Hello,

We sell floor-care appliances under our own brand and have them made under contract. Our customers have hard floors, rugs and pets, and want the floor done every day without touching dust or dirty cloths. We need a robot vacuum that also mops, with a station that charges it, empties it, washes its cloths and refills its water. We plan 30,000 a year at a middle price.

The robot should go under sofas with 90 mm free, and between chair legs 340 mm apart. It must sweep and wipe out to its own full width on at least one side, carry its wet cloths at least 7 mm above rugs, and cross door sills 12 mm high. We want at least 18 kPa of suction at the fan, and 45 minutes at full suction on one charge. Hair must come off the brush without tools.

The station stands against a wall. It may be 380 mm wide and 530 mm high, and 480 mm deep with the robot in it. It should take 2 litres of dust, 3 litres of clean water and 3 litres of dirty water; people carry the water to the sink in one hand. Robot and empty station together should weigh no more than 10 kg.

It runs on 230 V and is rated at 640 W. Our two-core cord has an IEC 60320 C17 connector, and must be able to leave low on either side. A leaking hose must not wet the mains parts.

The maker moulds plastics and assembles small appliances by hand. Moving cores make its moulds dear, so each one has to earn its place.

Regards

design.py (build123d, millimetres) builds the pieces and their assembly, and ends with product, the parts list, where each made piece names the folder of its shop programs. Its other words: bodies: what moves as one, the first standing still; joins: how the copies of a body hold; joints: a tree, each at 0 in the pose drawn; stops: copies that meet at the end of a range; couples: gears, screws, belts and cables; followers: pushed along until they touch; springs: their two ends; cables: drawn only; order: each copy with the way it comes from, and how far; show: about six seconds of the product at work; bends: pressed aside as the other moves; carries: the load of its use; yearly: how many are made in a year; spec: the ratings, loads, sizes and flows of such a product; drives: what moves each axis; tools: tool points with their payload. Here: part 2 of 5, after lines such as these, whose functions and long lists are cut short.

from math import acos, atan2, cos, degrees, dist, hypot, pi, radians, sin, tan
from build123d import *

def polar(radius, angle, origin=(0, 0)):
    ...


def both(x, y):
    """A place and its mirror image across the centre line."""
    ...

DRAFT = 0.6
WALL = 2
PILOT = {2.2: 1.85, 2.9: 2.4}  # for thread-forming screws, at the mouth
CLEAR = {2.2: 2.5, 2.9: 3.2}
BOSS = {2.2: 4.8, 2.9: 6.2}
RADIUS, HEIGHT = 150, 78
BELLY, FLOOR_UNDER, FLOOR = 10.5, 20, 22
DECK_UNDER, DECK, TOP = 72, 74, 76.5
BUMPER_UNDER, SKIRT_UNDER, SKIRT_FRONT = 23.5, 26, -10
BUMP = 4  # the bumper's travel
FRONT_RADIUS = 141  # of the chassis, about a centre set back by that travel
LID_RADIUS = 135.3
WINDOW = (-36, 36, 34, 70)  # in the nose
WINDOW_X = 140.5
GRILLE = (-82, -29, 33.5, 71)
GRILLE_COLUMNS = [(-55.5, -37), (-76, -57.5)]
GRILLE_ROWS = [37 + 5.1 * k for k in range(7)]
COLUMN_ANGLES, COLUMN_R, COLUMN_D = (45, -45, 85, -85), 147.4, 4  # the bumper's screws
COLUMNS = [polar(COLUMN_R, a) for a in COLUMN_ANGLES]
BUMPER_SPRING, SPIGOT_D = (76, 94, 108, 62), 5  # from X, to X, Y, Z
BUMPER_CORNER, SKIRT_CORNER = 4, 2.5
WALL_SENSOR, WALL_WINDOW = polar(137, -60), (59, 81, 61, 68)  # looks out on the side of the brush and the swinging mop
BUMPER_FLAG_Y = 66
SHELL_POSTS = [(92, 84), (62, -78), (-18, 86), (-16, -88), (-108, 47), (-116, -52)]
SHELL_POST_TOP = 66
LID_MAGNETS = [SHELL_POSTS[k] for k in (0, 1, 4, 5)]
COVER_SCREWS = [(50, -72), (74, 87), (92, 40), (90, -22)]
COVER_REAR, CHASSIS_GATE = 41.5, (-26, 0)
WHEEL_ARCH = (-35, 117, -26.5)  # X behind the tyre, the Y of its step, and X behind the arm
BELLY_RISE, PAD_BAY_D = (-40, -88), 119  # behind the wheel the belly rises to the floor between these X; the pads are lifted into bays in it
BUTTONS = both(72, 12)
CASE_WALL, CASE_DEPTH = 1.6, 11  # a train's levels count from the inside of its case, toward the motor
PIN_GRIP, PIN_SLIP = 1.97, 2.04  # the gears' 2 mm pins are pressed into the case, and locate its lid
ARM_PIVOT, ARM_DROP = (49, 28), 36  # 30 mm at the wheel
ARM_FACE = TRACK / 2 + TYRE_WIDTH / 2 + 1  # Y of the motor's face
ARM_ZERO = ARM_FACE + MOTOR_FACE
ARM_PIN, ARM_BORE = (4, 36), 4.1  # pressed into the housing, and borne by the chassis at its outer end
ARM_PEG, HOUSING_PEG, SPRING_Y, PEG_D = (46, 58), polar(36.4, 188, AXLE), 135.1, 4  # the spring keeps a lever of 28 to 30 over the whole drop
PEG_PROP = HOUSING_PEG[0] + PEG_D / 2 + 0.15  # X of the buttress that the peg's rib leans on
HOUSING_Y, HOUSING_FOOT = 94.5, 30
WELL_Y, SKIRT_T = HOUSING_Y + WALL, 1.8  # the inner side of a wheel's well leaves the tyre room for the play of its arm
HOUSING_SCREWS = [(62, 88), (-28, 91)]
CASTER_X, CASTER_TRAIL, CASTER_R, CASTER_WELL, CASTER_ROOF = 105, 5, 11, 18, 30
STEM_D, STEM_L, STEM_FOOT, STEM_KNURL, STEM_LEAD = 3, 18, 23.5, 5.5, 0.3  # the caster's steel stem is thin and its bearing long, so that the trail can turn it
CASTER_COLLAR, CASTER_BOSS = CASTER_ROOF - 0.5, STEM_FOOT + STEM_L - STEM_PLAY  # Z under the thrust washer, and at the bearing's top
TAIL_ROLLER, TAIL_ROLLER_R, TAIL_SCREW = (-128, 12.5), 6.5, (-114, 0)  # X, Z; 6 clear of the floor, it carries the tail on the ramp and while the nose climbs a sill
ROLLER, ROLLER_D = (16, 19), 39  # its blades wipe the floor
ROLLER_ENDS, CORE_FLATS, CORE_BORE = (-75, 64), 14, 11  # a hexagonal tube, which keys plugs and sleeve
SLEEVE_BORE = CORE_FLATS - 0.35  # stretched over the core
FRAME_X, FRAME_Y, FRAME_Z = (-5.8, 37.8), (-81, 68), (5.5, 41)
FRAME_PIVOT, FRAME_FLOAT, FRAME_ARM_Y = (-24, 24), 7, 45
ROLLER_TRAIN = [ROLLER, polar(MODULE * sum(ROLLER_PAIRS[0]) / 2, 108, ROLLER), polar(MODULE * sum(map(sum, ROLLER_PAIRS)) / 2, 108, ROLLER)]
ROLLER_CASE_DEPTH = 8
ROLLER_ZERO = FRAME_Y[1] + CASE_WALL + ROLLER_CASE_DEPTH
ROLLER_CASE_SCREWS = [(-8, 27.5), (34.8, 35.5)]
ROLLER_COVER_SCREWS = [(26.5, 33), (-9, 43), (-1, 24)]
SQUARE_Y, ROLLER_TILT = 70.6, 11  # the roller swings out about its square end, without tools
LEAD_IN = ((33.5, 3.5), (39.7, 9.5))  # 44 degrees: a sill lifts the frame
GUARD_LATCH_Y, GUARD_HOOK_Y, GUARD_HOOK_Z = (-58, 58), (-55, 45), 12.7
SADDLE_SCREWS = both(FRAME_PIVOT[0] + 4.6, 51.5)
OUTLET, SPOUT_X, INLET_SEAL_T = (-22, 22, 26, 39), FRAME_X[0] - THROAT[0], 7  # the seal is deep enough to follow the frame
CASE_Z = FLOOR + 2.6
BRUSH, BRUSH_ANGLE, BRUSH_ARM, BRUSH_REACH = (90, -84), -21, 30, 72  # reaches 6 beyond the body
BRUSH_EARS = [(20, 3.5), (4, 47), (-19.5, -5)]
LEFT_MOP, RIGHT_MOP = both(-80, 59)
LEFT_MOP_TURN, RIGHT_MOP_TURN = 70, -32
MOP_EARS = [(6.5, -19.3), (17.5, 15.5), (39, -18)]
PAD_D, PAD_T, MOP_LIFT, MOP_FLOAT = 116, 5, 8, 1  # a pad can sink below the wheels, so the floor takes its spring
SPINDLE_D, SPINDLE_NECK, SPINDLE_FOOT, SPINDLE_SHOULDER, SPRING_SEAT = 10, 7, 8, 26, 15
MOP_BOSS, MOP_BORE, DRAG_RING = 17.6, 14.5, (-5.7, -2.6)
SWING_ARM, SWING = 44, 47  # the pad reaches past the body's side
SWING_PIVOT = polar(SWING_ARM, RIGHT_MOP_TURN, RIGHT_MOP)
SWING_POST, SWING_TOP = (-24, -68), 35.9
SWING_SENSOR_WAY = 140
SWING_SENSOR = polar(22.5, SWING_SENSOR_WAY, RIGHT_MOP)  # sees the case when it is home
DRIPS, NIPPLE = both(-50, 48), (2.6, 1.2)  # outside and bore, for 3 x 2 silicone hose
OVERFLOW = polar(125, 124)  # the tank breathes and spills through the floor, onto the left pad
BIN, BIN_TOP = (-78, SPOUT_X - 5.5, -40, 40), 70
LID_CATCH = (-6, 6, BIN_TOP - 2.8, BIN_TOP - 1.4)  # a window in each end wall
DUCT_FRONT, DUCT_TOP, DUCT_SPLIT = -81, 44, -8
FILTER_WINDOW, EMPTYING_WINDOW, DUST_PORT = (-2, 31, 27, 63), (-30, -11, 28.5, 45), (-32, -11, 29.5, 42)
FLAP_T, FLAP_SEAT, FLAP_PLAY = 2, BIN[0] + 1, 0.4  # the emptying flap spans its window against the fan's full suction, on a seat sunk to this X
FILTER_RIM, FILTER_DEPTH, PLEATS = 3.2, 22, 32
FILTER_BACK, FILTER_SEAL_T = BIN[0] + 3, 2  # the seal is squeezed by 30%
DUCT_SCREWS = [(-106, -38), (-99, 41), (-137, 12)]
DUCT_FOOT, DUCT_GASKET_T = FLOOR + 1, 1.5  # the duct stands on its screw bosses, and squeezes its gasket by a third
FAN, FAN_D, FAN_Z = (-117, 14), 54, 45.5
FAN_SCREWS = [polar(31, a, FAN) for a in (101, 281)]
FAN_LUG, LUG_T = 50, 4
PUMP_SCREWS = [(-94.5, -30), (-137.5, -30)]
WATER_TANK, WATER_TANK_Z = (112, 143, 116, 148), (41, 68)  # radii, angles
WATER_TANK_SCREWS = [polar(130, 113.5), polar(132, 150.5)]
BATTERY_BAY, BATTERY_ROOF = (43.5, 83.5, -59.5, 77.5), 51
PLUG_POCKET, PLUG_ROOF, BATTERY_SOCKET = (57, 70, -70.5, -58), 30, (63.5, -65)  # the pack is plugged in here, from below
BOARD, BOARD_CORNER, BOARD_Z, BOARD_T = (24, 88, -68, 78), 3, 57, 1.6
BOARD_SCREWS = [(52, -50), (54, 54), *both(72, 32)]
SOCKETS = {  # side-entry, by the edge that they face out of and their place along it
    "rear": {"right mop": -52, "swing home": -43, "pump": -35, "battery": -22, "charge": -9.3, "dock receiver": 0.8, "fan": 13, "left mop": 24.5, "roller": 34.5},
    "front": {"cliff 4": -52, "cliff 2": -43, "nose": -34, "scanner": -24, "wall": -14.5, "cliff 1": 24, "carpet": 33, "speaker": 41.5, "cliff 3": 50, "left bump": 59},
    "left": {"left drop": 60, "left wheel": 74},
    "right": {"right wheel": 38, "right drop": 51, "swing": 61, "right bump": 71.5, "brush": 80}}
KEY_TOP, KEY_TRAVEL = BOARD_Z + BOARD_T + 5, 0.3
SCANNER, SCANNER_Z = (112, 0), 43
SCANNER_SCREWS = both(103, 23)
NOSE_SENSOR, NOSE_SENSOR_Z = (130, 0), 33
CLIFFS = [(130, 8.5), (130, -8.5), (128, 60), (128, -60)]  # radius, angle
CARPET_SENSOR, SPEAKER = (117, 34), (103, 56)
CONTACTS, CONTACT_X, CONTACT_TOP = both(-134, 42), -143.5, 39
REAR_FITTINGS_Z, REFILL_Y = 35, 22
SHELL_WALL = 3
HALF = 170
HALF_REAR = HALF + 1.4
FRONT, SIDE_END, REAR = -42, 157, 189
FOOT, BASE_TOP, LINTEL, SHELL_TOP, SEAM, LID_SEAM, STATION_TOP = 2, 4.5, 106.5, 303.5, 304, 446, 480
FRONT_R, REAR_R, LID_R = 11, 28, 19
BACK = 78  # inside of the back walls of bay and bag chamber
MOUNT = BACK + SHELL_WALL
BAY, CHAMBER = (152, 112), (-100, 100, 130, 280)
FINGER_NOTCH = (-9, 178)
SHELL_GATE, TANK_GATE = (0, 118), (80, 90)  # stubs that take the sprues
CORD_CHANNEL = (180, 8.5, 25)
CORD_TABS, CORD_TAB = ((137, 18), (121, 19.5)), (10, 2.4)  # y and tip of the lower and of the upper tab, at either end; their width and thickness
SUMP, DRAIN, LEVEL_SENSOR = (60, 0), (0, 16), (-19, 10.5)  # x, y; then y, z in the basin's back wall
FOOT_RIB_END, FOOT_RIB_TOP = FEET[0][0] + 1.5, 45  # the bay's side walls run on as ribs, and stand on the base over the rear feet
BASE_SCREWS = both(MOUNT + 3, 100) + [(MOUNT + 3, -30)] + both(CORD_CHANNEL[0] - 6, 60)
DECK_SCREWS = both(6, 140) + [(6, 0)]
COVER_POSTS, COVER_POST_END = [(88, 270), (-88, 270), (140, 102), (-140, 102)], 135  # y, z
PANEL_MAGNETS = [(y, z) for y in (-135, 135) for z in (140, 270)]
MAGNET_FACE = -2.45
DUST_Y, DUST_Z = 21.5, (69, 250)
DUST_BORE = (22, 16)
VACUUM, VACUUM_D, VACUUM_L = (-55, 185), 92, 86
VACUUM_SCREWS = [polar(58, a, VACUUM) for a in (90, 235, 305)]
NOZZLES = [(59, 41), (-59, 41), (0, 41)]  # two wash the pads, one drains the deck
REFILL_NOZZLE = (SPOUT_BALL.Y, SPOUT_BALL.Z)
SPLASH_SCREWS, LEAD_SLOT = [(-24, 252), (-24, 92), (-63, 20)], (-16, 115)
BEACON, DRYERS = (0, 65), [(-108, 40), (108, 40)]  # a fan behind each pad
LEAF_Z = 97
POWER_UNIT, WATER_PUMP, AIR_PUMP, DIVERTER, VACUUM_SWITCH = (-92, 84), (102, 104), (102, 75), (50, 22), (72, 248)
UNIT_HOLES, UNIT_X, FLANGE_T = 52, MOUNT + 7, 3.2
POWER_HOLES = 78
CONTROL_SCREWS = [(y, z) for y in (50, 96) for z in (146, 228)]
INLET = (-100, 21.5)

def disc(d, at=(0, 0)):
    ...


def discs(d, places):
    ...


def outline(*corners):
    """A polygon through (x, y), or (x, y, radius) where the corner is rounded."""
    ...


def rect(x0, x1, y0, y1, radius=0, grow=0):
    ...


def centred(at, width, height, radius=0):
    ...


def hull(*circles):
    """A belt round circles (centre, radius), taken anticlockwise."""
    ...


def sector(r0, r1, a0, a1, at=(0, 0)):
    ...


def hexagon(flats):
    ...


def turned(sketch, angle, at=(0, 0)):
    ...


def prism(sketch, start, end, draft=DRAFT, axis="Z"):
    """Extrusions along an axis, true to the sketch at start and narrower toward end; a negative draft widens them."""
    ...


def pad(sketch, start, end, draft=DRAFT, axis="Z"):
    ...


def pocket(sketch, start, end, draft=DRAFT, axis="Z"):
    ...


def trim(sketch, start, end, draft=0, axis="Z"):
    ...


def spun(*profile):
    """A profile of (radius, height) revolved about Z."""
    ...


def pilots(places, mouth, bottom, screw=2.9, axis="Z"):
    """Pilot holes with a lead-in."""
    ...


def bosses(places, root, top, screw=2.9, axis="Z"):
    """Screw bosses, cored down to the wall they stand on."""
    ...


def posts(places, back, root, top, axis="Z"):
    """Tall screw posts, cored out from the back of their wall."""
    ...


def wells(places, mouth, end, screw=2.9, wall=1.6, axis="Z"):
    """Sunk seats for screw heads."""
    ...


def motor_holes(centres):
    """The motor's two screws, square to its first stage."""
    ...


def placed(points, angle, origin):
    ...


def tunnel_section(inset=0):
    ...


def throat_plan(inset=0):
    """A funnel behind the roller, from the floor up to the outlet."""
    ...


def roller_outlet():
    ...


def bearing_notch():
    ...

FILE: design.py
def make_roller_frame():
    (x0, x1), (y0, y1), (px, pz), under = FRAME_X, FRAME_Y, FRAME_PIVOT, FRAME_Z[0] - WALL
    with BuildPart() as part:
        pad(tunnel_section(), y0, y1, 0, "Y")
        add(Solid.fuse(*(prism(rect(-60, 60, y0, y1 + 9), pz, z)[0] for z in (0, 50))), mode=Mode.INTERSECT)
        pad(rect(SPOUT_X, 10, OUTLET[0] - WALL, OUTLET[1] + WALL), pz, FRAME_Z[1] - 0.1)
        for end in (FRAME_Z[0], OUTLET[2] + 3):
            pad(throat_plan(), pz, end)
        pad(rect(SPOUT_X, SPOUT_X + 2, OUTLET[0] - 4, OUTLET[1] + 4), pz, OUTLET[3] + 4)  # flange for the inlet seal
        for x, z in ROLLER_CASE_SCREWS:
            pad(rect(x - 2.6, x + 2.6, y1 - 8, y1), pz, z + 2.6)
        for y in GUARD_LATCH_Y:  # a fingertip presses these latches toward the roller
            pad(rect(x0 - 4.2, x0 + 1, y - 5, y + 5), pz, pz - WALL, 0.51)
            pad(rect(x0 - 4.2, x0 - 2.4, y - 5, y + 5), pz, under - 1.5, 0.51)
            pad(outline((x0 - 3.6, under - 0.1), (x0 - 4.8, under - 0.1), (x0 - 4.8, under - 0.5), (x0 - 3.6, under - 1.4)), y - 4.5, y + 4.5, 0, "Y")
        for y in GUARD_HOOK_Y:
            pad(outline((x1 - 0.5, GUARD_HOOK_Z), (x1 + 0.6, GUARD_HOOK_Z), (x1 + 0.6, GUARD_HOOK_Z - 0.4), (x1 - 0.5, GUARD_HOOK_Z - 1.6)), y - 4, y + 4, 0, "Y")
        pocket(throat_plan(1.6), FRAME_Z[0], OUTLET[2] + 1)
        add(prism(tunnel_section(1.8), y0, y1, 0, "Y")[0] & prism(rect(-60, 60, y0 + 1.8, y1 + 9), 0, 50)[0], mode=Mode.SUBTRACT)
        for s in (1, -1):
            arm = outline((px - 10, FLOOR + 10 * tan(radians(FRAME_FLOAT)) + 0.02), (x0 + 1, pz - 0.8), (x0 + 1, pz + 7), (px, pz + 5), (px - 10, pz + 2))
            add([prism(arm, s * 40, s * 50, 0, "Y")[0] & prism(rect(px - 10, 0, s * FRAME_ARM_Y, s * (FRAME_ARM_Y + 2.4)), pz, z, 1)[0] for z in (FLOOR, 35)])  # its tail meets the floor at the top of the float
            pad(disc(3.9, FRAME_PIVOT), s * (FRAME_ARM_Y + 2), s * (FRAME_ARM_Y + 9), 0, "Y")
        pad(rect(25, 33, y0 - 6.5, y0 + 1), pz, FLOOR)  # rests on the floor
        add(roller_outlet(), mode=Mode.SUBTRACT)
        add(bearing_notch(), mode=Mode.SUBTRACT)
        pilots(ROLLER_CASE_SCREWS, y1, y1 - 6.5, 2.2, "Y")
    return part.part


def roller_case_room(grow=0):
    output, cluster, motor = ROLLER_TRAIN
    return disc(2 * (13.7 + grow), output) + hull((cluster, 14.4 + grow), (motor, 11.8 + grow))


def make_roller_case():
    y = lambda level: ROLLER_ZERO - level
    output, cluster, motor = ROLLER_TRAIN
    with BuildPart() as part:
        pad(tunnel_section() + roller_case_room(2.2) + [disc(6.4, p) for p in ROLLER_CASE_SCREWS + ROLLER_COVER_SCREWS], FRAME_Y[1], y(ROLLER_CASE_DEPTH), 0, "Y")
        pad(roller_case_room(1.6) + discs(5.3, ROLLER_COVER_SCREWS), y(ROLLER_CASE_DEPTH), ROLLER_ZERO, 1, "Y")
        pocket(roller_case_room(), y(ROLLER_CASE_DEPTH), ROLLER_ZERO, -1, "Y")
        pad(disc(5, cluster), y(ROLLER_CASE_DEPTH), y(7.7), 0, "Y")
        pocket(disc(PIN_GRIP, cluster), y(7.7), y(9), 0, "Y")
        pocket([disc(11.1, output), disc(6.6, motor), *discs(3.2, motor_holes(ROLLER_TRAIN)), *discs(CLEAR[2.2], ROLLER_CASE_SCREWS)], FRAME_Y[1], y(7.7), 0, "Y")
        pilots(ROLLER_COVER_SCREWS, ROLLER_ZERO, y(ROLLER_CASE_DEPTH - 1), 2.2, "Y")
    return part.part


def make_roller_case_cover():
    y = lambda level: ROLLER_ZERO - level
    output, cluster, _ = ROLLER_TRAIN
    with BuildPart() as part:
        pad(roller_case_room(1.4) + discs(5.2, ROLLER_COVER_SCREWS), ROLLER_ZERO, y(-CASE_WALL), axis="Y")
        pad(disc(5, cluster), y(-CASE_WALL), y(-3.9), 3, "Y")
        pad(disc(9, output), y(-CASE_WALL), y(-3.3), 3, "Y")
        pad([disc(5, cluster), disc(9, output)], ROLLER_ZERO, y(0.2), 0, "Y")
        pocket(disc(PIN_SLIP, cluster), y(0.2), y(-3.1), 0, "Y")
        pocket(disc(6, output), y(0.2), y(-1.7), 0, "Y")
        pocket(discs(CLEAR[2.2], ROLLER_COVER_SCREWS), ROLLER_ZERO, y(-CASE_WALL), 0, "Y")
    return part.part


def guard_windows(end):
    return prism([rect(y - 4.3, y + 4.3, GUARD_HOOK_Z - 1.9, GUARD_HOOK_Z + 0.1) for y in GUARD_HOOK_Y], FRAME_X[1] - 0.5, end, 0, "X")


def make_roller_guard():
    (x0, x1), (y0, y1), top = FRAME_X, FRAME_Y, FRAME_Z[0]
    (foot, under), (tip, nose) = LEAD_IN
    with BuildPart() as part:
        pad(outline((x0, under), (foot, under), (tip, nose - 0.3), (tip, nose), (foot - WALL + nose - top, nose), (foot - WALL, top), (x0, top)), y0, y1, 0, "Y")
        trim(rect(-20, 50, y0, y1), under, nose, DRAFT)
        pad([throat_plan(), *(rect(x0 - 7, x0 + 1, y - 8, y + 8, 1) for y in GUARD_LATCH_Y)], under, top, 0)
        pad([rect(x1 + 0.1, tip, y - 7, y + 7) for y in GUARD_HOOK_Y], nose, GUARD_HOOK_Z + 1.8)
        pad(rect(ROLLER[0] - 6.9, ROLLER[0] + 6.9, y0 + 0.1, y0 + WALL), top, ROLLER[1] - 7.1)  # holds the bearing cap up
        pocket([rect(ROLLER[0] - 15, ROLLER[0] + 15, ROLLER_ENDS[0] - 1, ROLLER_ENDS[1] + 1.8, 1), *(rect(x0 - 4.1, x0 - 1.2, y - 5.3, y + 5.3) for y in GUARD_LATCH_Y)], under, top, 0)
        add(guard_windows(tip + 1), mode=Mode.SUBTRACT)
    return part.part


def squeegee_section():
    """In X and Z: a foot under the guard, and a lip that trails on the floor behind the roller."""
    x, z = ROLLER[0] - 15, LEAD_IN[0][1]
    return [(x, z), (x - 5, z), (x - 5, z - 0.8), (x - 1.2, z - 0.8), (x - 1.9, 0.1), (x - 1.2, 0.1)]


def make_squeegee():
    with BuildPart() as part:
        pad(outline(*squeegee_section()), *ROLLER_ENDS, 0)
    return part.part


def roller_fins():
    """Six swept rubber blades on a sleeve."""
    corners = []
    for a in range(0, 360, 60):
        corners += [polar(9.6, a - 6), polar(ROLLER_D / 2, a + 12), polar(ROLLER_D / 2, a + 15.5), polar(9.6, a + 6), polar(9.6, a + 22), polar(9.6, a + 38)]
    return corners


def make_roller_sleeve():
    with BuildPart() as part:
        pad(outline(*roller_fins()) - hexagon(SLEEVE_BORE), *ROLLER_ENDS, 0)
    return part.part


def make_roller_core():
    with BuildPart() as part:
        pad(hexagon(CORE_FLATS) - hexagon(CORE_BORE), *ROLLER_ENDS, 0)
    return part.part


def roller_plug():
    pad(disc(24), 0, 1.5)  # the flange keeps hair from the ends
    pad(hexagon(CORE_BORE + 0.08), 0, -3, 0)
    pad(hexagon(CORE_BORE + 0.08), -3, -9, 1)


def make_drive_plug():
    with BuildPart() as part:
        roller_plug()
        waist = SQUARE_Y + 0.7 - ROLLER_ENDS[1]
        pad(centred((0, 0), 5.5, 5.5, 0.8), waist, 1.5, -0.51)
        pad(centred((0, 0), 5.5, 5.5, 0.8), waist, 9, 14)
        pocket(disc(8), -9, -0.5)
        pocket(disc(2.4), -0.5, 7, 0)
    return part.part


def make_idler_plug():
    with BuildPart() as part:
        roller_plug()
        pocket(disc(8.6) - disc(5.6), -9, -0.5)
        pad(disc(4.6), 1.5, 3, 0)
        pocket(disc(2.95), 3, -5, 0)
    return part.part


def make_bearing_cap():
    """Along Z, outward from the roller."""
    with BuildPart() as part:
        pad(disc(18), 2, 3.8)
        pad(centred((0, 0), 14, 14, 3), 3.8, 8.6)
        pocket(disc(9.95), 2, 7, 0)  # seat of the 623 bearing
        pocket(disc(7), 7, 7.4, 0)
    return part.part


# The robot's body
def floor_outline(grow=0):
    return (disc(2 * (FRONT_RADIUS + grow), (-BUMP, 0)) & rect(SKIRT_FRONT - 5, 160, -160, 160)) + (disc(2 * (144.5 + grow)) & rect(-160, SKIRT_FRONT - 3 + grow, -160, 160))


def cliff_windows(grow=0):
    return [turned(rect(r - 4, r + 4, -7, 7, 1, grow), a) for r, a in CLIFFS]


def speaker_holes():
    return discs(3, [SPEAKER] + [polar(7, 60 * k, SPEAKER) for k in range(6)])


def swing_slot():
    """Its two ends stop the case's boss."""
    half, home = MOP_BOSS / 2 + 0.3, RIGHT_MOP_TURN + 180
    ends = (home + degrees(0.3 / SWING_ARM), home + SWING - degrees(0.3 / SWING_ARM))
    return sector(SWING_ARM - half + 0.1, SWING_ARM + half - 0.1, *ends, SWING_PIVOT) + discs(2 * half, [polar(SWING_ARM, a, SWING_PIVOT) for a in ends])


FIXED_CASE_SCREWS = placed(MOP_EARS, LEFT_MOP_TURN, LEFT_MOP)[1:] + placed(BRUSH_EARS, 0, BRUSH)[1:]


def spigot_windows():
    """Up through the floor, under the spigots of the bumper's springs."""
    x, _, y, z = BUMPER_SPRING
    r = SPIGOT_D / 2 + 0.05
    return prism([outline((x, s * y - r), (x + 2 * r, s * y - r, r - 0.1), (x + 2 * r, s * y + r, r - 0.1), (x, s * y + r)) for s in (1, -1)], z, FLOOR_UNDER, -0.51)


def fitting_seats(start, end, play):
    return prism([disc(8 + play, (0, REAR_FITTINGS_Z)), disc(11 + play, (REFILL_Y, REAR_FITTINGS_Z))], start, end, 0, "X")


def belly(inset=0):
    """Behind the left wheel and between the pads the floor comes down to the belly; with an inset, the room in it. On the right, the pad swings out."""
    (start, end), low, top = BELLY_RISE, BELLY + inset, FLOOR if inset else FLOOR_UNDER
    tyre, step, arm = (v + s * inset for v, s in zip(WHEEL_ARCH, (-1, 1, -1)))
    side = prism(outline((tyre, 101 + inset), (tyre, step), (arm, step), (arm, 150), (-78 + 4 * inset, 150), (-78 + 4 * inset, 101 + inset)), top, low)[0]
    side &= spun((0, low), (136.6 - 0.4 * inset, low), (145 - 1.35 * inset, FLOOR_UNDER), (145 - 1.35 * inset, FLOOR), (0, FLOOR))
    side &= prism(outline((0, FLOOR), (0, low), (start, low, 20), (end, FLOOR_UNDER + inset), (end, FLOOR + 1)), 90, 160, 0, "Y")[0]
    middle = prism(rect(-66 + 4 * inset, -18.3 - inset, -50 + 6 * inset, 50 - 6 * inset), top, low)[0]
    bays = prism(discs(PAD_BAY_D + 2 * inset, (LEFT_MOP, RIGHT_MOP)), top, low, -DRAFT)
    return [pod.cut(*bays) for pod in (side, middle)]


def make_chassis():
    """All inside is."""
    spring_from, _, spring_y, spring_z = BUMPER_SPRING
    with BuildPart() as part:
        pad(floor_outline(), FLOOR, FLOOR_UNDER, 0)
        rear_rim = spun((143, FLOOR_UNDER), (145, FLOOR_UNDER), (149.6, 25.2), (149.6, SKIRT_UNDER - 0.2), (147.4, SKIRT_UNDER - 0.2), (147.35, 29), (146, 29), (145.93, 23.2), (144.9, FLOOR), (143, FLOOR))
        add(rear_rim & prism(rect(-160, SKIRT_FRONT - 2.8, -160, 160), FLOOR_UNDER - 1, 30)[0])
        add(belly())
        add(belly(WALL), mode=Mode.SUBTRACT)
        rim = lambda a0, a1: sector(FRONT_RADIUS - 1.9, FRONT_RADIUS - 0.05, a0, a1, (-BUMP, 0))
        pad([rim(-9.5, 87), rim(-87, -54)], FLOOR, 30)
        pad([sector(FRONT_RADIUS - 2.2, FRONT_RADIUS - 0.03, a0, a1, (-BUMP, 0)) for a0, a1 in ((86, 94), (-94, -86))], FLOOR, DECK_UNDER - 0.4)  # seen behind the bumper's ends
        # battery bay and caster well, both open below
        pad(rect(*BATTERY_BAY, 3.5, WALL), FLOOR, BATTERY_ROOF + WALL)
        pad(rect(*PLUG_POCKET, 3, WALL), FLOOR, PLUG_ROOF + WALL)
        pad(disc(2 * (CASTER_WELL + WALL), (CASTER_X, 0)), FLOOR, CASTER_ROOF + WALL)
        pad(disc(7.2, (CASTER_X, 0)), CASTER_ROOF + WALL, CASTER_BOSS)
        pad([turned(rect(-8, 8, -0.7, 0.7), a, (CASTER_X, 0)) for a in (0, 90)], CASTER_ROOF + WALL, CASTER_BOSS - 3)
        pad(discs(BOSS[2.2], BOARD_SCREWS), BOARD_Z, BATTERY_ROOF + WALL, -DRAFT)
        pilots(BOARD_SCREWS, BOARD_Z, BATTERY_ROOF + 0.6, 2.2)  # blind, over the pack
        # bosses and posts
        posts(SHELL_POSTS, FLOOR_UNDER, FLOOR, SHELL_POST_TOP)
        posts(FAN_SCREWS[:1], FLOOR_UNDER, FLOOR, FAN_LUG)
        bosses(SCANNER_SCREWS, FLOOR, SCANNER_Z)
        bosses([NOSE_SENSOR], FLOOR, NOSE_SENSOR_Z)
        posts(WATER_TANK_SCREWS[:1], BELLY, BELLY + 3.3, WATER_TANK_Z[0])
        bosses(WATER_TANK_SCREWS[1:], FLOOR, WATER_TANK_Z[0])
        bosses(CONTACTS, FLOOR, CONTACT_TOP - 0.5)
        bosses([p for x, y in HOUSING_SCREWS for p in both(x, y)], FLOOR, HOUSING_FOOT)
        bosses([SWING_POST], FLOOR, SWING_TOP)
        pad(disc(7.1, SWING_PIVOT), FLOOR, SWING_TOP)
        pilots([SWING_PIVOT], SWING_TOP, FLOOR)
        pad(discs(BOSS[2.9], COVER_SCREWS), FLOOR + 7, FLOOR, -DRAFT)
        pad(disc(BOSS[2.9], TAIL_SCREW), FLOOR + 8.5, FLOOR, -DRAFT)
        pad([rect(TAIL_ROLLER[0] - 4, TAIL_SCREW[0], s * 8.2, s * 9.6) for s in (1, -1)], FLOOR_UNDER, FLOOR_UNDER - 1.5)  # keep the tail fork straight
        pad(discs(NIPPLE[0], DRIPS + [OVERFLOW]), FLOOR, FLOOR + 7)
        pad(turned(rect(-3.1, 4.3, -5.3, 5.3) - rect(-4, 3.1, -4.1, 4.1), SWING_SENSOR_WAY, SWING_SENSOR), FLOOR, FLOOR + 2.5, 0)
        add(prism(sector(143.8, 146.4, 168.3, 182.2), FLOOR, REAR_FITTINGS_Z - 1)[0].cut(*fitting_seats(-135, -150, 0.05)))  # saddles of the dock receiver and the refill valve
        add(spun((122, FLOOR), (146.5, FLOOR), (146.5, 29), (145, 29)) & prism(rect(-160, 0, -33, DUCT_SPLIT - 1), FLOOR, 30)[0])  # ramp up to the dust port
        add(spun((123, FLOOR_UNDER), (145.6, FLOOR_UNDER), (145.5, 26.8)) & prism(rect(-160, 0, -31, DUCT_SPLIT - 3), FLOOR_UNDER, 30)[0], mode=Mode.SUBTRACT)
        pad(disc(17, CARPET_SENSOR), FLOOR, FLOOR + 6)
        pad(disc(27, SPEAKER) - disc(24.3, SPEAKER), FLOOR, FLOOR + 3)
        for s in (1, -1):
            pad(rect(-60, -20, s * (BIN[3] + 0.3), s * (BIN[3] + 2.3)), FLOOR, 46)  # guides the bin
            pad(rect(FRAME_PIVOT[0] - 4.2, FRAME_PIVOT[0] - 2.1, s * 48, s * 55), FLOOR, FRAME_PIVOT[1] + 2.1)  # saddle of the roller frame
            saddle = rect(ARM_PIVOT[0] - 7, FRONT_RADIUS, s * (ARM_FACE + 5.7), s * (ARM_FACE + 9)) & disc(2 * (FRONT_RADIUS - 1), (-BUMP, 0))
            pad(saddle, FLOOR, ARM_PIVOT[1] + 2)  # tied to the rim, it bears the arm's pin against the wheel spring, and keeps the arm on it
            seat = polar((ARM_BORE - ARM_PIN[0]) / 2, 10, ARM_PIVOT)  # the pin lies on the flank that the spring draws it to
            pocket(hull((seat, ARM_BORE / 2), (polar(10, 90, seat), ARM_BORE / 2 + 0.2)), s * (ARM_FACE + 5.5), s * (ARM_FACE + 9.2), 0, "Y")
            pad(rect(PEG_PROP, WHEEL_ARCH[2] - 0.4, s * (ARM_ZERO - 1.8), s * (ARM_ZERO + 0.8)), BELLY + 1 if s > 0 else FLOOR, HOUSING_PEG[1] + 1.5)  # takes the wheel spring's pull off the housing's fender
            cradle = rect(spring_from - 2.2, spring_from + 3.7, s * (spring_y - 5.2), s * (spring_y + 5.2))
            pad(cradle, FLOOR, spring_z + 5)
            pocket(rect(spring_from, spring_from + 6, s * (spring_y - 3.2), s * (spring_y + 3.2)), spring_z + 5, FLOOR, 0.51)
            pad(rect(-20, 56, s * (WELL_Y - SKIRT_T), s * WELL_Y), FLOOR_UNDER, BELLY)  # skirts beside the wheels
        add(spigot_windows(), mode=Mode.SUBTRACT)
        with Locations([Pos(spring_from, s * spring_y, spring_z) * Rot(0, 90, 0) for s in (1, -1)]):
            add(spun((0, -0.6), (SPIGOT_D / 2, -0.6), (SPIGOT_D / 2, 2.5), (1, 4.7), (0, 4.7)))  # the spring's end coils are pushed on
        pad(rect(-20.1, -18.3, -82, 82), FLOOR_UNDER, BELLY)
        pad(rect(TAIL_SCREW[0] + 6, -65, -0.9, 0.9), FLOOR_UNDER, PAD_T + MOP_LIFT + 0.6)  # keel between the two bays
        pad(discs(5, SADDLE_SCREWS), FRAME_PIVOT[1] + 2.1, FLOOR, -DRAFT)
        pad([rect(BIN[0] - 2.3, BIN[0] - 0.2, -30, 30), rect(BIN[1] + 0.2, BIN[1] + 2.3, -36, 36)], FLOOR, FLOOR + 1.4, 0)
        # openings
        pocket(rect(*BATTERY_BAY, 1.5), FLOOR_UNDER, BATTERY_ROOF)
        pocket(disc(2 * CASTER_WELL, (CASTER_X, 0)), FLOOR_UNDER, CASTER_ROOF)
        pocket(disc(STEM_D + 0.2, (CASTER_X, 0)), CASTER_ROOF, CASTER_BOSS, 0)
        pocket(rect(*PLUG_POCKET, 1), FLOOR_UNDER, PLUG_ROOF)
        pocket(centred(BATTERY_SOCKET, 10.2, 7), PLUG_ROOF, PLUG_ROOF + WALL, 0)  # panel cut-out for a three-pole Micro-Fit housing
        tyre, step, arm = WHEEL_ARCH
        wheel_wells = [outline((tyre, s * WELL_Y), (37.5, s * WELL_Y, 3), (37.5, s * 115.3), (50.5, s * 115.3), (50.5, s * 120.7), (37.5, s * 120.7), (37.5, s * 132.3, 3), (arm, s * 132.3), (arm, s * step), (tyre, s * step)) for s in (1, -1)]
        roller_bay = outline((-13.5, -85, 2), (41, -85, 2), (41, 82.5, 2), (-13.5, 82.5, 2), (-13.5, 52, 1), (SPOUT_X - 1.7, 50), (SPOUT_X - 1.7, -50), (-13.5, -52, 1))
        seats = [disc(MOP_BOSS + 0.4, LEFT_MOP), disc(12.9, BRUSH), swing_slot(), *discs(CLEAR[2.2], FIXED_CASE_SCREWS), *discs(CLEAR[2.9], DUCT_SCREWS)]
        pocket([*wheel_wells, roller_bay, *speaker_holes(), *seats, *cliff_windows(0.1)], FLOOR_UNDER, FLOOR, 0)
        pocket([disc(14.1, CARPET_SENSOR), *discs(NIPPLE[1], DRIPS + [OVERFLOW])], FLOOR_UNDER, FLOOR + 7, 0)
        pilots(COVER_SCREWS + [TAIL_SCREW], FLOOR_UNDER, FLOOR + 7)
        pocket(discs(PILOT[2.2], SADDLE_SCREWS), FRAME_PIVOT[1] + 2.1, FLOOR_UNDER, 0)
    return part.part

def cover_plan(inset):
    side = WELL_Y - SKIRT_T - 0.4 - inset
    return outline((COVER_REAR + inset, -side), (57 + inset, -side), (57 + inset, -101 + inset), (140, -101 + inset), (140, 101 - inset), (57 + inset, 101 - inset), (57 + inset, side), (COVER_REAR + inset, side))


def cover_room():
    return spun((0, BELLY + WALL), (112.6, BELLY + WALL), (129, FLOOR_UNDER), (0, FLOOR_UNDER)) & prism(cover_plan(WALL), FLOOR_UNDER, BELLY)[0]


def make_bottom_cover():
    dish = spun((0, BELLY), (113, BELLY, 20), (131.5, FLOOR_UNDER - 1), (131.5, FLOOR_UNDER), (0, FLOOR_UNDER))
    with BuildPart() as part:
        add(dish)
        trim(cover_plan(0), FLOOR_UNDER, BELLY, DRAFT)
        add(cover_room(), mode=Mode.SUBTRACT)
        wells(COVER_SCREWS, BELLY + 0.5, FLOOR_UNDER)
        add(dish, mode=Mode.INTERSECT)
        pocket([disc(2 * CASTER_WELL + 1, (CASTER_X, 0)), disc(14, BRUSH), disc(15, CARPET_SENSOR), *cliff_windows(1.6), *speaker_holes()], FLOOR_UNDER, BELLY - 0.5, -DRAFT)
    return part.part


def rear_cut():
    """All that lies ahead of the rear skirt."""
    foot = SKIRT_FRONT - 0.6
    return prism(outline((SKIRT_FRONT, DECK + 5), (foot, SKIRT_UNDER, SKIRT_CORNER), (foot - 4, SKIRT_UNDER), (foot - 4, SKIRT_UNDER - 1), (170, SKIRT_UNDER - 1), (170, DECK + 5)), -170, 170, 0, "Y")[0]


def fitting_notches():
    """The skirt comes down over the dock receiver and the refill valve, which the chassis holds."""
    slots = [rect(-160, -135, y - d / 2, y + d / 2) for y, d in ((0, 8.4), (REFILL_Y, 11.4))]
    return [slot.fuse(top) for slot, top in zip(prism(slots, REAR_FITTINGS_Z, SKIRT_UNDER, -DRAFT), fitting_seats(-135, -160, 0.3))]


def grille_slots():
    return [rect(x0, x1, z - 1.3, z + 1.3, 1.2) for x0, x1 in GRILLE_COLUMNS for z in GRILLE_ROWS]


def contact_notches():
    return [rect(-160, -135, y - 5.6, y + 5.6) for _, y in CONTACTS]


TOP_RADIUS, BUMPER_LIP = RADIUS - 0.5, LID_RADIUS + BUMP + 0.7


def skirt_room():
    return spun((0, SKIRT_UNDER), (RADIUS - 2.3, SKIRT_UNDER), (TOP_RADIUS - 2.3, TOP - WALL), (LID_RADIUS + 2.8, TOP - WALL), (LID_RADIUS + 2.7, DECK_UNDER), (0, DECK_UNDER))


def grille_recess(side):
    return prism(rect(*GRILLE, 3), side * 110, side * 165, -DRAFT, "Y")[0]


def make_upper_shell():
    with BuildPart() as skirt:
        add(spun((0, SKIRT_UNDER), (RADIUS, SKIRT_UNDER), (TOP_RADIUS, TOP, 2), (LID_RADIUS + 0.8, TOP), (LID_RADIUS + 0.7, DECK), (0, DECK)))
        add(rear_cut(), mode=Mode.SUBTRACT)
        add(skirt_room() & prism(rect(-170, SKIRT_FRONT - 2.1, -170, 170), SKIRT_UNDER, TOP)[0], mode=Mode.SUBTRACT)
        pocket(rect(-20, 0, -142, 142), SKIRT_UNDER, DECK_UNDER)
        recess = spun((RADIUS - 0.8, SKIRT_UNDER), (160, SKIRT_UNDER), (160, TOP), (TOP_RADIUS - 0.8, TOP))
        for s in (1, -1):
            add(recess & grille_recess(s), mode=Mode.SUBTRACT)
            pocket(grille_slots(), s * 120, s * 155, 0, "Y")
        pocket(rect(*DUST_PORT, 2), -140, -155, 0, "X")
        add(fitting_notches(), mode=Mode.SUBTRACT)
        pocket(contact_notches(), SKIRT_UNDER, CONTACT_TOP + 0.6)
    with BuildPart() as part:
        add(skirt.part)
        spring_y = BUMPER_SPRING[2]
        deck = disc(2 * (RADIUS - 2.7), (-BUMP, 0)) & rect(SKIRT_FRONT - 1, 160, -160, 160)
        deck -= [rect(x - COLUMN_D / 2 - 0.65 - BUMP, x + COLUMN_D / 2 + 0.35, y * 0.977, y * 1.2, 0.5) for x, y in COLUMNS[2:]]  # their ends stop the bumper
        deck -= [outline((87.3, s * (spring_y + 12)), (87.3, s * (spring_y - 5.5)), (95, s * (spring_y - 9.5)), (120, s * (spring_y - 9.5)), (120, s * (spring_y + 12))) for s in (1, -1)]
        deck -= [rect(WINDOW_X - 0.6, 160, WINDOW[0] - 3, WINDOW[1] + 3, 1)] + [rect(119.3, 140, s * (BUMPER_FLAG_Y - 1.6), s * (BUMPER_FLAG_Y + 1.6)) for s in (1, -1)]
        pad(deck, DECK_UNDER, DECK, 0)
        wells(SHELL_POSTS, DECK - 0.5, SHELL_POST_TOP)
        pad(discs(12, LID_MAGNETS), DECK_UNDER, DECK_UNDER - 3.5, 3)
        pocket(discs(9.2, LID_MAGNETS), DECK, SHELL_POST_TOP + 4, 2)
        pocket(discs(6.8, LID_MAGNETS), DECK_UNDER, SHELL_POST_TOP + WALL, 0)
        pad(rect(*BIN, 11, 3.2), DECK_UNDER, DECK_UNDER - 3)
        pocket(rect(*BIN, 9, 1.2), DECK, DECK_UNDER - 3)
        pocket(discs(10.4, BUTTONS), DECK_UNDER, DECK, 0)
        bosses(both(110, BUMPER_FLAG_Y) + [WALL_SENSOR], DECK_UNDER, DECK_UNDER - 5, 2.2)
    return part.part


def make_top_lid():
    with BuildPart() as part:
        add(spun((0, DECK), (LID_RADIUS, DECK), (LID_RADIUS - 0.1, TOP - 0.3, 0.8), (0, TOP - 0.3)))
        pad(discs(8.6, LID_MAGNETS), DECK, SHELL_POST_TOP + 4.5, 1)
        pocket(discs(6.1, LID_MAGNETS), SHELL_POST_TOP + 4.5, SHELL_POST_TOP + 7.45, 0)
        pocket([*discs(10.6, BUTTONS), disc(26, (-LID_RADIUS - 7, 0))], DECK, TOP, 0)  # buttons and finger notch
    return part.part


def make_button():
    with BuildPart() as part:
        pad(disc(13), DECK_UNDER - 0.2, DECK_UNDER - 1.4, 0)
        pad(disc(10), DECK_UNDER - 0.2, TOP - 0.3, 1)
        pocket(disc(7.2), DECK_UNDER - 1.4, TOP - 1.8, 1)
        pad(disc(5.6), TOP - 1.8, KEY_TOP - 1)
        pocket(disc(3.45), KEY_TOP - 1, KEY_TOP, 0)  # a cap on the switch's stem
        pocket(disc(2.8), KEY_TOP, TOP - 3, 1)
    return part.part


def bumper_side():
    """All ahead of the bumper's two ends."""
    return prism(outline((0.6, BUMPER_UNDER - 1), (170, BUMPER_UNDER - 1), (170, HEIGHT), (0, HEIGHT, BUMPER_CORNER)), -170, 170, 0, "Y")[0]


def wall_window():
    return prism(rect(*WALL_WINDOW, 2), -120, -170, 0, "Y")[0]


def make_bumper():
    _, seat_x, spring_y, spring_z = BUMPER_SPRING
    with BuildPart() as part:
        add(spun((RADIUS - WALL, BUMPER_UNDER), (RADIUS, BUMPER_UNDER), (TOP_RADIUS, HEIGHT, 1.5), (BUMPER_LIP + 0.1, HEIGHT), (BUMPER_LIP, DECK + 0.2), (BUMPER_LIP + 1.8, DECK + 0.2), (BUMPER_LIP + 1.9, HEIGHT - WALL), (TOP_RADIUS - WALL, HEIGHT - WALL)))
        add(bumper_side(), mode=Mode.INTERSECT)
        within = spun((0, BUMPER_UNDER), (RADIUS - 1, BUMPER_UNDER), (TOP_RADIUS - 1, HEIGHT - 1), (0, HEIGHT - 1))
        ribs = prism([turned(rect(COLUMN_R - COLUMN_D / 2, RADIUS + 3, -COLUMN_D / 2, COLUMN_D / 2, 1.2), a) for a in COLUMN_ANGLES], BUMPER_UNDER, HEIGHT - 1, -0.51)
        for s in (1, -1):
            ribs += prism(rect(124, 140, s * (BUMPER_FLAG_Y - 0.7), s * (BUMPER_FLAG_Y + 0.7)), 60, HEIGHT - 1, -0.51)  # flag for the bump sensor
            seat = rect(seat_x, seat_x + 1.2, s * (spring_y - 4.4), s * (spring_y + 9)) + [rect(seat_x - 2, seat_x + 1, s * spring_y + y, s * spring_y + y + 1) for y in (-4.4, 3.4)]
            ribs += prism(seat, spring_z - 4, HEIGHT - 1, -0.51)  # a spring bears on it between two cheeks
            lead_in = outline((seat_x, HEIGHT), (seat_x, spring_z - 4), (seat_x + 12, spring_z - 20), (seat_x + 12, HEIGHT))  # squeezes the spring as the bumper comes down
            ribs += [prism(lead_in, s * (spring_y - 2), s * (spring_y + 2), 0, "Y")[0] & prism(rect(seat_x - 1, seat_x + 12, s * spring_y - 0.4, s * spring_y + 0.4), spring_z - 20, HEIGHT - 1, -0.51)[0]]
        add([rib & within for rib in ribs])
        pocket(rect(*WINDOW, 4), WINDOW_X, 155, -DRAFT, "X")
        add(wall_window(), mode=Mode.SUBTRACT)
        pilots(COLUMNS, BUMPER_UNDER, BUMPER_UNDER + 10, 2.2)
    return part.part


def make_bumper_strip():
    under = FLOOR_UNDER - 2.2
    with BuildPart() as part:
        add(spun((128, under), (142, under), (RADIUS - 0.1, BUMPER_UNDER - 0.6), (RADIUS - 0.1, BUMPER_UNDER), (128, BUMPER_UNDER)))
        channel = spun((120, under + WALL), (141.6, under + WALL), (RADIUS - 2.9, BUMPER_UNDER), (120, BUMPER_UNDER))
        add(channel.cut(*prism(discs(7, COLUMNS), BUMPER_UNDER, under, -DRAFT)), mode=Mode.SUBTRACT)
        trim(rect(0.7, 160, -160, 160) - disc(269, (BUMP, 0)) - rect(-1, 46, -133, 133), under, BUMPER_UNDER, 0)
        pocket(discs(4.5, COLUMNS), under, BUMPER_UNDER - 1.6)
        pocket(discs(CLEAR[2.2], COLUMNS), under, BUMPER_UNDER, 0)
    return part.part


def bumper_inside():
    """Just inside the bumper's wall, carried on above and below it."""
    return spun((0, 10), (RADIUS - WALL + 0.11, 10), (RADIUS - WALL - 0.66, 90), (0, 90))


def make_nose_window():
    """Smoked pane with a frame that is glued behind the bumper's opening."""
    with BuildPart() as part:
        pad(rect(*WINDOW, 5.6, 1.6), WINDOW_X, 150, -DRAFT, "X")
        pocket(rect(*WINDOW, 4), WINDOW_X + 1.5, 150, -DRAFT, "X")
        add(bumper_inside(), mode=Mode.INTERSECT)
    return part.part


# Bin, air and water
def make_bin():
    x0, x1, _, _ = BIN
    y0, y1, _, _ = FILTER_WINDOW
    with BuildPart() as part:
        pad(rect(*BIN, 8), FLOOR, BIN_TOP, -DRAFT)
        chamfer(part.edges().group_by(Axis.Z)[0], 0.8)  # leads it in between its seals
        pocket(rect(*BIN, 6.4, -1.6), FLOOR + 1.6, BIN_TOP, -DRAFT)
        front, outside = FILTER_BACK + FILTER_DEPTH + 0.05, prism(rect(*BIN, 7.2, -0.8), FLOOR, BIN_TOP, -DRAFT)[0]
        near, far = y0 - FILTER_RIM - 0.1, y1 + FILTER_RIM + 0.1
        rail = outline((x0, near), (x0, near - 1.9), (front + 1.9, near - 1.9), (front + 1.9, y0), (front, y0), (front, near))
        add([rib & outside for rib in prism([rail, rect(front, front + 1.9, y1, 45), rect(front - 10, front - 8.1, far, 45)], FLOOR + 1.6, BIN_TOP - 10, 0.51)])  # wedge the filter onto its seal
        add(prism(rect(x0, FLAP_SEAT + 1.8, BIN[2], near - 0.5), FLOOR + 1.6, EMPTYING_WINDOW[3] + 8)[0] & outside)  # the wall behind the flap's seat
        pocket(emptying_flap_outline(FLAP_PLAY), FLAP_SEAT, x0 - 2, 0, "X")
        pocket([rect(*FILTER_WINDOW, 2), rect(*EMPTYING_WINDOW, 2), rect(*LID_CATCH)], FLAP_SEAT + 2, x0 - 2, 0, "X")
        pocket([rect(*OUTLET, 2), rect(*LID_CATCH)], x1 - 2, x1 + 2, 0, "X")
    return part.part


def make_bin_lid():
    x0, x1, _, _ = BIN
    middle, flare = x1 - 21, (BIN_TOP - FLOOR) * tan(radians(DRAFT))
    with BuildPart() as part:
        pad(rect(*BIN, 8.4, flare), BIN_TOP, BIN_TOP + 1.6)
        pad(rect(*BIN, 6.9, flare - 1.58) - rect(*BIN, 5.5, flare - 3), BIN_TOP, BIN_TOP - 3.5)
        _, half, low, high = LID_CATCH
        barbs = [outline((x - s * 0.3, high - 0.1), (x + s * 0.5, high - 0.1), (x + s * 0.5, high - 0.5), (x - s * 0.3, low - 0.3)) for x, s in ((x0 - flare + 1.6, -1), (x1 + flare - 1.6, 1))]
        pad(barbs, 0.5 - half, half - 0.5, 0, "Y")
        pad(rect(middle - 12, middle + 12, -25, 25, 5), BIN_TOP, BIN_TOP - 9, 3)
        pocket(rect(middle - 10.4, middle + 10.4, -23.4, 23.4, 3.4), BIN_TOP + 1.6, BIN_TOP - 7.4, 3)
        pad(rect(middle - 0.9, middle + 0.9, -24, 24), BIN_TOP - 8, BIN_TOP + 3)  # grip
    return part.part


def flat_piece(sketch, thickness):
    with BuildPart() as part:
        pad(sketch, 0, thickness, 0)
    return part.part


def inlet_flap_outline():
    y0, y1, z0, z1 = OUTLET
    return rect(y0 - 2, y1 + 2, z0 - 1.5, z1 + 8, 2)


def emptying_flap_outline(grow=0):
    y0, y1, z0, z1 = EMPTYING_WINDOW
    return rect(y0 - 1.2, y1 + 1.2, z0 - 1.2, z1 + 6, 2 + grow, grow)


def inlet_seal_outline():
    y0, y1, z0, z1 = OUTLET
    mouth = (y0 + 1, y1 - 1, z0 + 1.3, z1 - 0.5)
    return rect(*mouth, 7, 5) - rect(*mouth, 2)


def duct_seal_outline():
    y0, y1, z0, z1 = EMPTYING_WINDOW
    return rect(y0 - 5, FILTER_WINDOW[1] + 4, FLOOR + 1.5, FILTER_WINDOW[3] + 4, 2) - rect(*FILTER_WINDOW, 2) - rect(y0 - 1.8, y1 + 1.8, z0 - 1.8, z1 + 7, 2)


def filter_outline():
    y0, y1, _, z1 = FILTER_WINDOW
    return rect(y0 - FILTER_RIM, y1 + FILTER_RIM, FLOOR + 1.7, z1 + FILTER_RIM) - rect(*FILTER_WINDOW)


def duct_gasket_outline():
    """Round the plenum and along the tunnel's outer wall, with an ear for each screw."""
    (ax, ay), (bx, by), (cx, cy) = DUCT_SCREWS
    front, near, far, rear, ear = DUCT_FRONT + 0.5, -37.2, 39.4, -136, 4.6
    edge = outline((front, near, 1), (front, far, 1), (bx + ear, far), (bx + ear, by + ear, 4), (bx - ear, by + ear, 4), (bx - ear, far), (rear, far, 12), (rear, cy + ear), (cx - ear, cy + ear, 4), (cx - ear, cy - ear, 4), (rear, cy - ear),
                   (rear, DUCT_SPLIT + 3), (-143, DUCT_SPLIT + 3), (-143, DUCT_SPLIT - 0.8), (front - 4, DUCT_SPLIT - 0.8, 1), (front - 4, -33.2, 1), (-138.5, -33.2), (-138.5, near),
                   (ax - ear, near), (ax - ear, ay - ear, 4), (ax + ear, ay - ear, 4), (ax + ear, near))
    return edge - outline((front - 4, DUCT_SPLIT + 3, 1), (front - 4, far - 4, 1), (rear + 4.6, far - 4, 8), (rear + 4.6, DUCT_SPLIT + 3, 1)) - discs(5, DUCT_SCREWS)


def fan_seal_outline():
    return disc(40) - disc(24)


def make_inlet_flap():
    return flat_piece(inlet_flap_outline(), 0.5)


def make_emptying_flap():
    return flat_piece(emptying_flap_outline(), FLAP_T)


def make_inlet_seal():
    return flat_piece(inlet_seal_outline(), INLET_SEAL_T)


def make_filter_seal():
    return flat_piece(filter_outline(), FILTER_SEAL_T)


def make_duct_seal():
    return flat_piece(duct_seal_outline(), 4)


def make_duct_gasket():
    return flat_piece(duct_gasket_outline(), DUCT_GASKET_T)


def make_fan_seal():
    return flat_piece(fan_seal_outline(), 2)


def body_inside():
    """Just inside the chassis' rim and the shell's skirt."""
    return spun((0, FLOOR), (144.6, FLOOR), (145.65, 23.3), (145.7, 29.2), (147.4, 29.2), (146.9, 70), (0, 70))


def duct_windows():
    y0, y1, z0, z1 = EMPTYING_WINDOW
    return [rect(*FILTER_WINDOW, 2), rect(y0 - 1.8, y1 + 1.8, z0 - 1.8, z1 + 3, 2)]


def make_air_duct():
    """Open below, on a gasket on the chassis floor: the fan's plenum, and beside it the tunnel through which the station empties the bin."""
    hood = FILTER_WINDOW[3] + 5
    with BuildPart() as part:
        pad(outline((DUCT_FRONT, DUCT_SPLIT - 1), (DUCT_FRONT, 38, 2), (-134, 38, 9), (-134, DUCT_SPLIT - 1)) + rect(-152, DUCT_FRONT, -35, DUCT_SPLIT + 1, 2), DUCT_FOOT, DUCT_TOP)
        add(prism(rect(DUCT_FRONT - 9, DUCT_FRONT, -35, 38, 2), DUCT_FOOT, hood))
        pad(discs(7, DUCT_SCREWS), DUCT_FOOT, FLOOR + 8)
        pad(discs(4.8, DUCT_SCREWS), DUCT_FOOT, FLOOR, 0)
        pocket([outline((DUCT_FRONT - 1.8, DUCT_SPLIT + 1, 1), (DUCT_FRONT - 1.8, 36.2, 1), (-132.2, 36.2, 7.2), (-132.2, DUCT_SPLIT + 1, 1)), rect(-155, DUCT_FRONT - 1.8, -33.2, DUCT_SPLIT - 0.8, 1)], DUCT_FOOT, DUCT_TOP - 1.8)
        pocket([rect(DUCT_FRONT - 7.2, DUCT_FRONT - 1.8, y0, y1, 1) for y0, y1 in ((DUCT_SPLIT + 1, 36.2), (-33.2, DUCT_SPLIT - 0.8))], DUCT_FOOT, hood - 1.8)
        bosses(PUMP_SCREWS + FAN_SCREWS[1:], DUCT_TOP, FAN_LUG)
        add(body_inside(), mode=Mode.INTERSECT)
        pocket(disc(24, FAN), DUCT_TOP, DUCT_TOP - 1.8, 0)
        pocket(duct_windows(), DUCT_FRONT - 2.4, DUCT_FRONT + 1, 0, "X")
        pilots(DUCT_SCREWS, FLOOR, FLOOR + 8)
    return part.part


def water_tank_outline(inset=0):
    r0, r1, a0, a1 = WATER_TANK
    face = sector(r0 + inset, r1 - inset, a0 + inset * 0.45, a1 - inset * 0.45)
    return face.fillet_2d(4 - inset, face.vertices())


WATER_BARBS = [polar(135, 141), polar(135, 133)]


def make_water_tank():
    bottom, top = WATER_TANK_Z
    with BuildPart() as part:
        pad(water_tank_outline(-0.3), bottom, top)
        pad([hull((p, 3.6), (polar(hypot(*p), a), 4.5)) for p, a in zip(WATER_TANK_SCREWS, (119, 145))], bottom, bottom + WALL, 0)
        pocket(water_tank_outline(1.5), bottom + 1.5, top, -DRAFT)
        pad(disc(5.6, OVERFLOW), bottom + 1.5, top - 2.5)  # standpipe
        pocket(disc(3, OVERFLOW), top - 2.5, bottom + 1.5)
        pad(discs(NIPPLE[0], WATER_BARBS + [OVERFLOW]), bottom, bottom - 7)
        pocket([*discs(NIPPLE[1], WATER_BARBS + [OVERFLOW]), *discs(CLEAR[2.9], WATER_TANK_SCREWS)], bottom - 7, bottom + WALL, 0)
    return part.part


def make_water_tank_lid():
    top = WATER_TANK_Z[1]
    with BuildPart() as part:
        pad(water_tank_outline(), top, top + 1.5)
        pad(water_tank_outline(1.3) - water_tank_outline(2.5), top, top - 2, 0)
    return part.part


CONTACT_T, CONTACT_WIDTH, CONTACT_DROP, CONTACT_TAIL = 0.5, 10, 9.5, 4.5


def make_charging_contact():
    """About its screw, under its flat leg."""
    face = CONTACT_X - CONTACTS[0][0]
    with BuildPart() as part:
        pad(outline((CONTACT_TAIL, 0), (CONTACT_TAIL, CONTACT_T), (face, CONTACT_T, 2 * CONTACT_T), (face, CONTACT_T - CONTACT_DROP), (face + CONTACT_T, CONTACT_T - CONTACT_DROP), (face + CONTACT_T, 0, CONTACT_T)), -CONTACT_WIDTH / 2, CONTACT_WIDTH / 2, 0, "Y")
        pocket(disc(CLEAR[2.9]), 0, CONTACT_T, 0)
    return part.part


def make_main_board():
    with BuildPart() as part:
        pad(rect(*BOARD, BOARD_CORNER) - discs(CLEAR[2.2], BOARD_SCREWS), 0, BOARD_T, 0)
        pocket(disc(3, (BOARD[0] + 5.25, SOCKETS["rear"]["battery"])), 0, BOARD_T, 0)  # for the peg of the battery's Micro-Fit socket
    return part.part


def coil(outer, wire, length):
    with BuildPart() as part:
        pad(disc(outer) - disc(outer - 2 * wire), 0, length, 0)
    return part.part


WHEEL_COIL = (6.5, 0.7, dist(ARM_PEG, HOUSING_PEG) - PEG_D)  # outside, wire, fitted length, at which it pulls 14 N
BUMPER_COIL = (SPIGOT_D + 1, 0.5, BUMPER_SPRING[1] - BUMPER_SPRING[0])
MOP_COIL = (8.4, 0.5, SPRING_SEAT + CASE_Z - SPINDLE_SHOULDER)


def make_wheel_spring():
    return coil(*WHEEL_COIL)


def make_bumper_spring():
    return coil(*BUMPER_COIL)


def make_mop_spring():
    return coil(*MOP_COIL)


# The station
def back_wall_holes():
    return [centred((DUST_Y, z), *DUST_BORE, 3) for z in DUST_Z] + discs(6.15, NOZZLES + [REFILL_NOZZLE]) + [disc(8.1, BEACON)] + discs(3, [(s * 52, LEAF_Z) for s in (1, -1)])


def drain_notch():
    """In the foot of the bay's back wall, for the basin's drain and level sensor."""
    return prism(rect(LEVEL_SENSOR[0] - 6, DRAIN[0] + 8, -10, DRAIN[1] + 8, 3), BACK - 1, MOUNT + 1, 0, "X")[0]


def unit_screws(unit, pitch=UNIT_HOLES):
    return [(unit[0] - pitch / 2, unit[1]), (unit[0] + pitch / 2, unit[1])]


UNIT_SCREWS = unit_screws(POWER_UNIT, POWER_HOLES) + [p for u in (WATER_PUMP, AIR_PUMP, DIVERTER, VACUUM_SWITCH) for p in unit_screws(u)] + SPLASH_SCREWS
DRYER_SCREWS = [polar(16 * 2**0.5, a, at) for at in DRYERS for a in (45, 225)]
LEAVES = [(s * CONTACTS[0][1], LEAF_Z) for s in (1, -1)]
DECK_BELOW = SEAM - SHELL_WALL


def make_station_shell():
    """Side walls, bulkhead, docking bay and bag chamber in one."""
    bay_y, bay_top = BAY
    with BuildPart() as part:
        pad(rect(-HALF, HALF, -20, 330), 0, SIDE_END, -0.51, "X")
        pocket(rect(-HALF, HALF, -20, 330, 0, -SHELL_WALL), SHELL_WALL, SIDE_END, -0.51, "X")
        pad([rect(-bay_y, bay_y, -30, bay_top, 8 + SHELL_WALL, SHELL_WALL), rect(*CHAMBER, 10 + SHELL_WALL, SHELL_WALL)], SHELL_WALL, MOUNT, axis="X")
        pocket([rect(-bay_y, bay_y, -30, bay_top, 8), rect(*CHAMBER, 10)], 0, BACK, axis="X")
        for s in (1, -1):
            pad(rect(s * (HALF - 8), s * (HALF - 0.5), DECK_BELOW - 3.2, DECK_BELOW + 3), SHELL_WALL, SIDE_END - 1, 0.51, "X")  # ledge for the deck
            pad(rect(s * (bay_y - 1), s * (bay_y - 1 + SHELL_WALL), 0, FOOT_RIB_TOP), MOUNT, FOOT_RIB_END, 0.51, "X")
            pad(rect(s * 60 - 1.3, s * 60 + 1.3, CHAMBER[3] + 0.5, SEAM + 2), SHELL_WALL, MOUNT - 1, 0.51, "X")
            pad(rect(s * (HALF - 5.7), s * (HALF - SHELL_WALL - 0.4), FINGER_NOTCH[1] - 8, DECK_BELOW - 0.4), 0, FINGER_NOTCH[0] - 3, axis="X")  # behind the finger notch
        pad([rect(y - 3, y + 3, DECK_BELOW - 10, SEAM) for _, y in DECK_SCREWS], 1, DECK_SCREWS[0][0] + 3, axis="X")
        pad([rect(y - 3, y + 3, 0, BASE_TOP + 10) for _, y in BASE_SCREWS[:3]], BACK + 1.5, BASE_SCREWS[0][0] + 3, axis="X")
        trim(rect(-20, 200, -180, 180), FOOT, DECK_BELOW)
        add(drain_notch(), mode=Mode.SUBTRACT)
        pocket(rect(-20, 200, -HALF + SHELL_WALL, HALF - SHELL_WALL), FOOT, BASE_TOP, 0)
        pilots(DECK_SCREWS, DECK_BELOW, DECK_BELOW - 9)
        pilots(BASE_SCREWS[:3], BASE_TOP, BASE_TOP + 9)
        pad(disc(4.4, SHELL_GATE), 0, FINGER_NOTCH[0] - 3, axis="X")
        # on the back walls
        pad([centred((DUST_Y, z), DUST_BORE[0] + 3.6, DUST_BORE[1] + 3.6, 4.8) for z in DUST_Z], MOUNT, MOUNT + 5, axis="X")
        pad([centred((DUST_Y, z), DUST_BORE[0] + 3.6, DUST_BORE[1] + 3.6, 4.8) for z in DUST_Z[:1]], BACK, BACK - 4, axis="X")
        pad(centred((DUST_Y, DUST_Z[1]), DUST_BORE[0] + 3.6, DUST_BORE[1] + 3.6, 4.8), BACK, BACK - 16, axis="X")  # for the bag's collar
        pad([rect(y - 0.8, y + 0.8, CHAMBER[2] + 25, CHAMBER[3] - 50) for y in (-88, -10, 45, 80)], BACK, BACK - 10, axis="X")  # keep the bag off the wall
        pad(disc(74, VACUUM) - disc(70.4, VACUUM), MOUNT, MOUNT + 3, axis="X")
        posts(COVER_POSTS, BACK, MOUNT, COVER_POST_END, "X")
        bosses(VACUUM_SCREWS + CONTROL_SCREWS + DRYER_SCREWS + UNIT_SCREWS, MOUNT, UNIT_X, axis="X")
        pad(discs(BOSS[2.9], LEAVES), MOUNT, MOUNT + 5, axis="X")
        pilots(LEAVES, BACK, MOUNT + 5, axis="X")
        pad(discs(11.6, PANEL_MAGNETS), 0, MAGNET_FACE + 0.05, axis="X")
        pad([rect(y - 4, y + 4, z - 8, z - 5.5) for y, z in PANEL_MAGNETS[::2]], 0, -8, axis="X")  # the front panel stands on these
        pocket(discs(8.1, PANEL_MAGNETS), MAGNET_FACE, MAGNET_FACE + 3, 0, "X")
        pad([disc(41, at) - disc(37.6, at) for at in DRYERS], MOUNT, UNIT_X, axis="X")
        pocket(discs(PILOT[2.9], DRYER_SCREWS), UNIT_X, MOUNT, 0, "X")
        pocket(back_wall_holes()[:2], BACK - 16, MOUNT + 5, axis="X")
        grilles = [sector(r0, r1, a + 8, a + 52, VACUUM) for r0, r1 in ((6, 12), (15, 21)) for a in range(0, 360, 60)] + [centred((y, z + up), 26, 3.5, 1.5) for y, z in DRYERS for up in (-9, -3, 3, 9)]
        pocket(back_wall_holes()[2:] + grilles, BACK, MOUNT, 0, "X")
    return part.part


def rear_plan(inset=0):
    return outline((SIDE_END - inset, -HALF_REAR + inset), (REAR - inset, -HALF_REAR + inset + 0.35, REAR_R - inset), (REAR - inset, HALF_REAR - inset - 0.35, REAR_R - inset), (SIDE_END - inset, HALF_REAR - inset))


def cord_recess(grow=0):
    """The channel that leads the cord to either side, and the bay for its plug."""
    (_, low, high), (y, z) = CORD_CHANNEL, INLET
    low, high, top, half = low - grow, high + grow, z + 14 + grow, 19 + grow
    return outline((-200, low), (200, low), (200, high), (y + half, high), (y + half, top), (y - half, top), (y - half, high), (-200, high))


def cord_tabs():
    """In the channel's mouth, from below and from above in turn: the cord is wound in between them."""
    (_, low, high), half = CORD_CHANNEL, CORD_TAB[0] / 2
    return [outline((s * y - half, root), (s * y + half, root), (s * y + half, tip, 2), (s * y - half, tip, 2)) for (y, tip), root in zip(CORD_TABS, (low - 0.7, high + 0.7)) for s in (1, -1)]


def tab_windows():
    """Behind each tab, for the mould's core."""
    return prism(cord_tabs(), REAR - CORD_TAB[1], CORD_CHANNEL[0] - SHELL_WALL, -1, "X")


def rear_room():
    return prism(rear_plan(SHELL_WALL), 0, 310, 0)[0].cut(*prism(cord_recess(SHELL_WALL), CORD_CHANNEL[0] - SHELL_WALL, 200, -5, "X"))
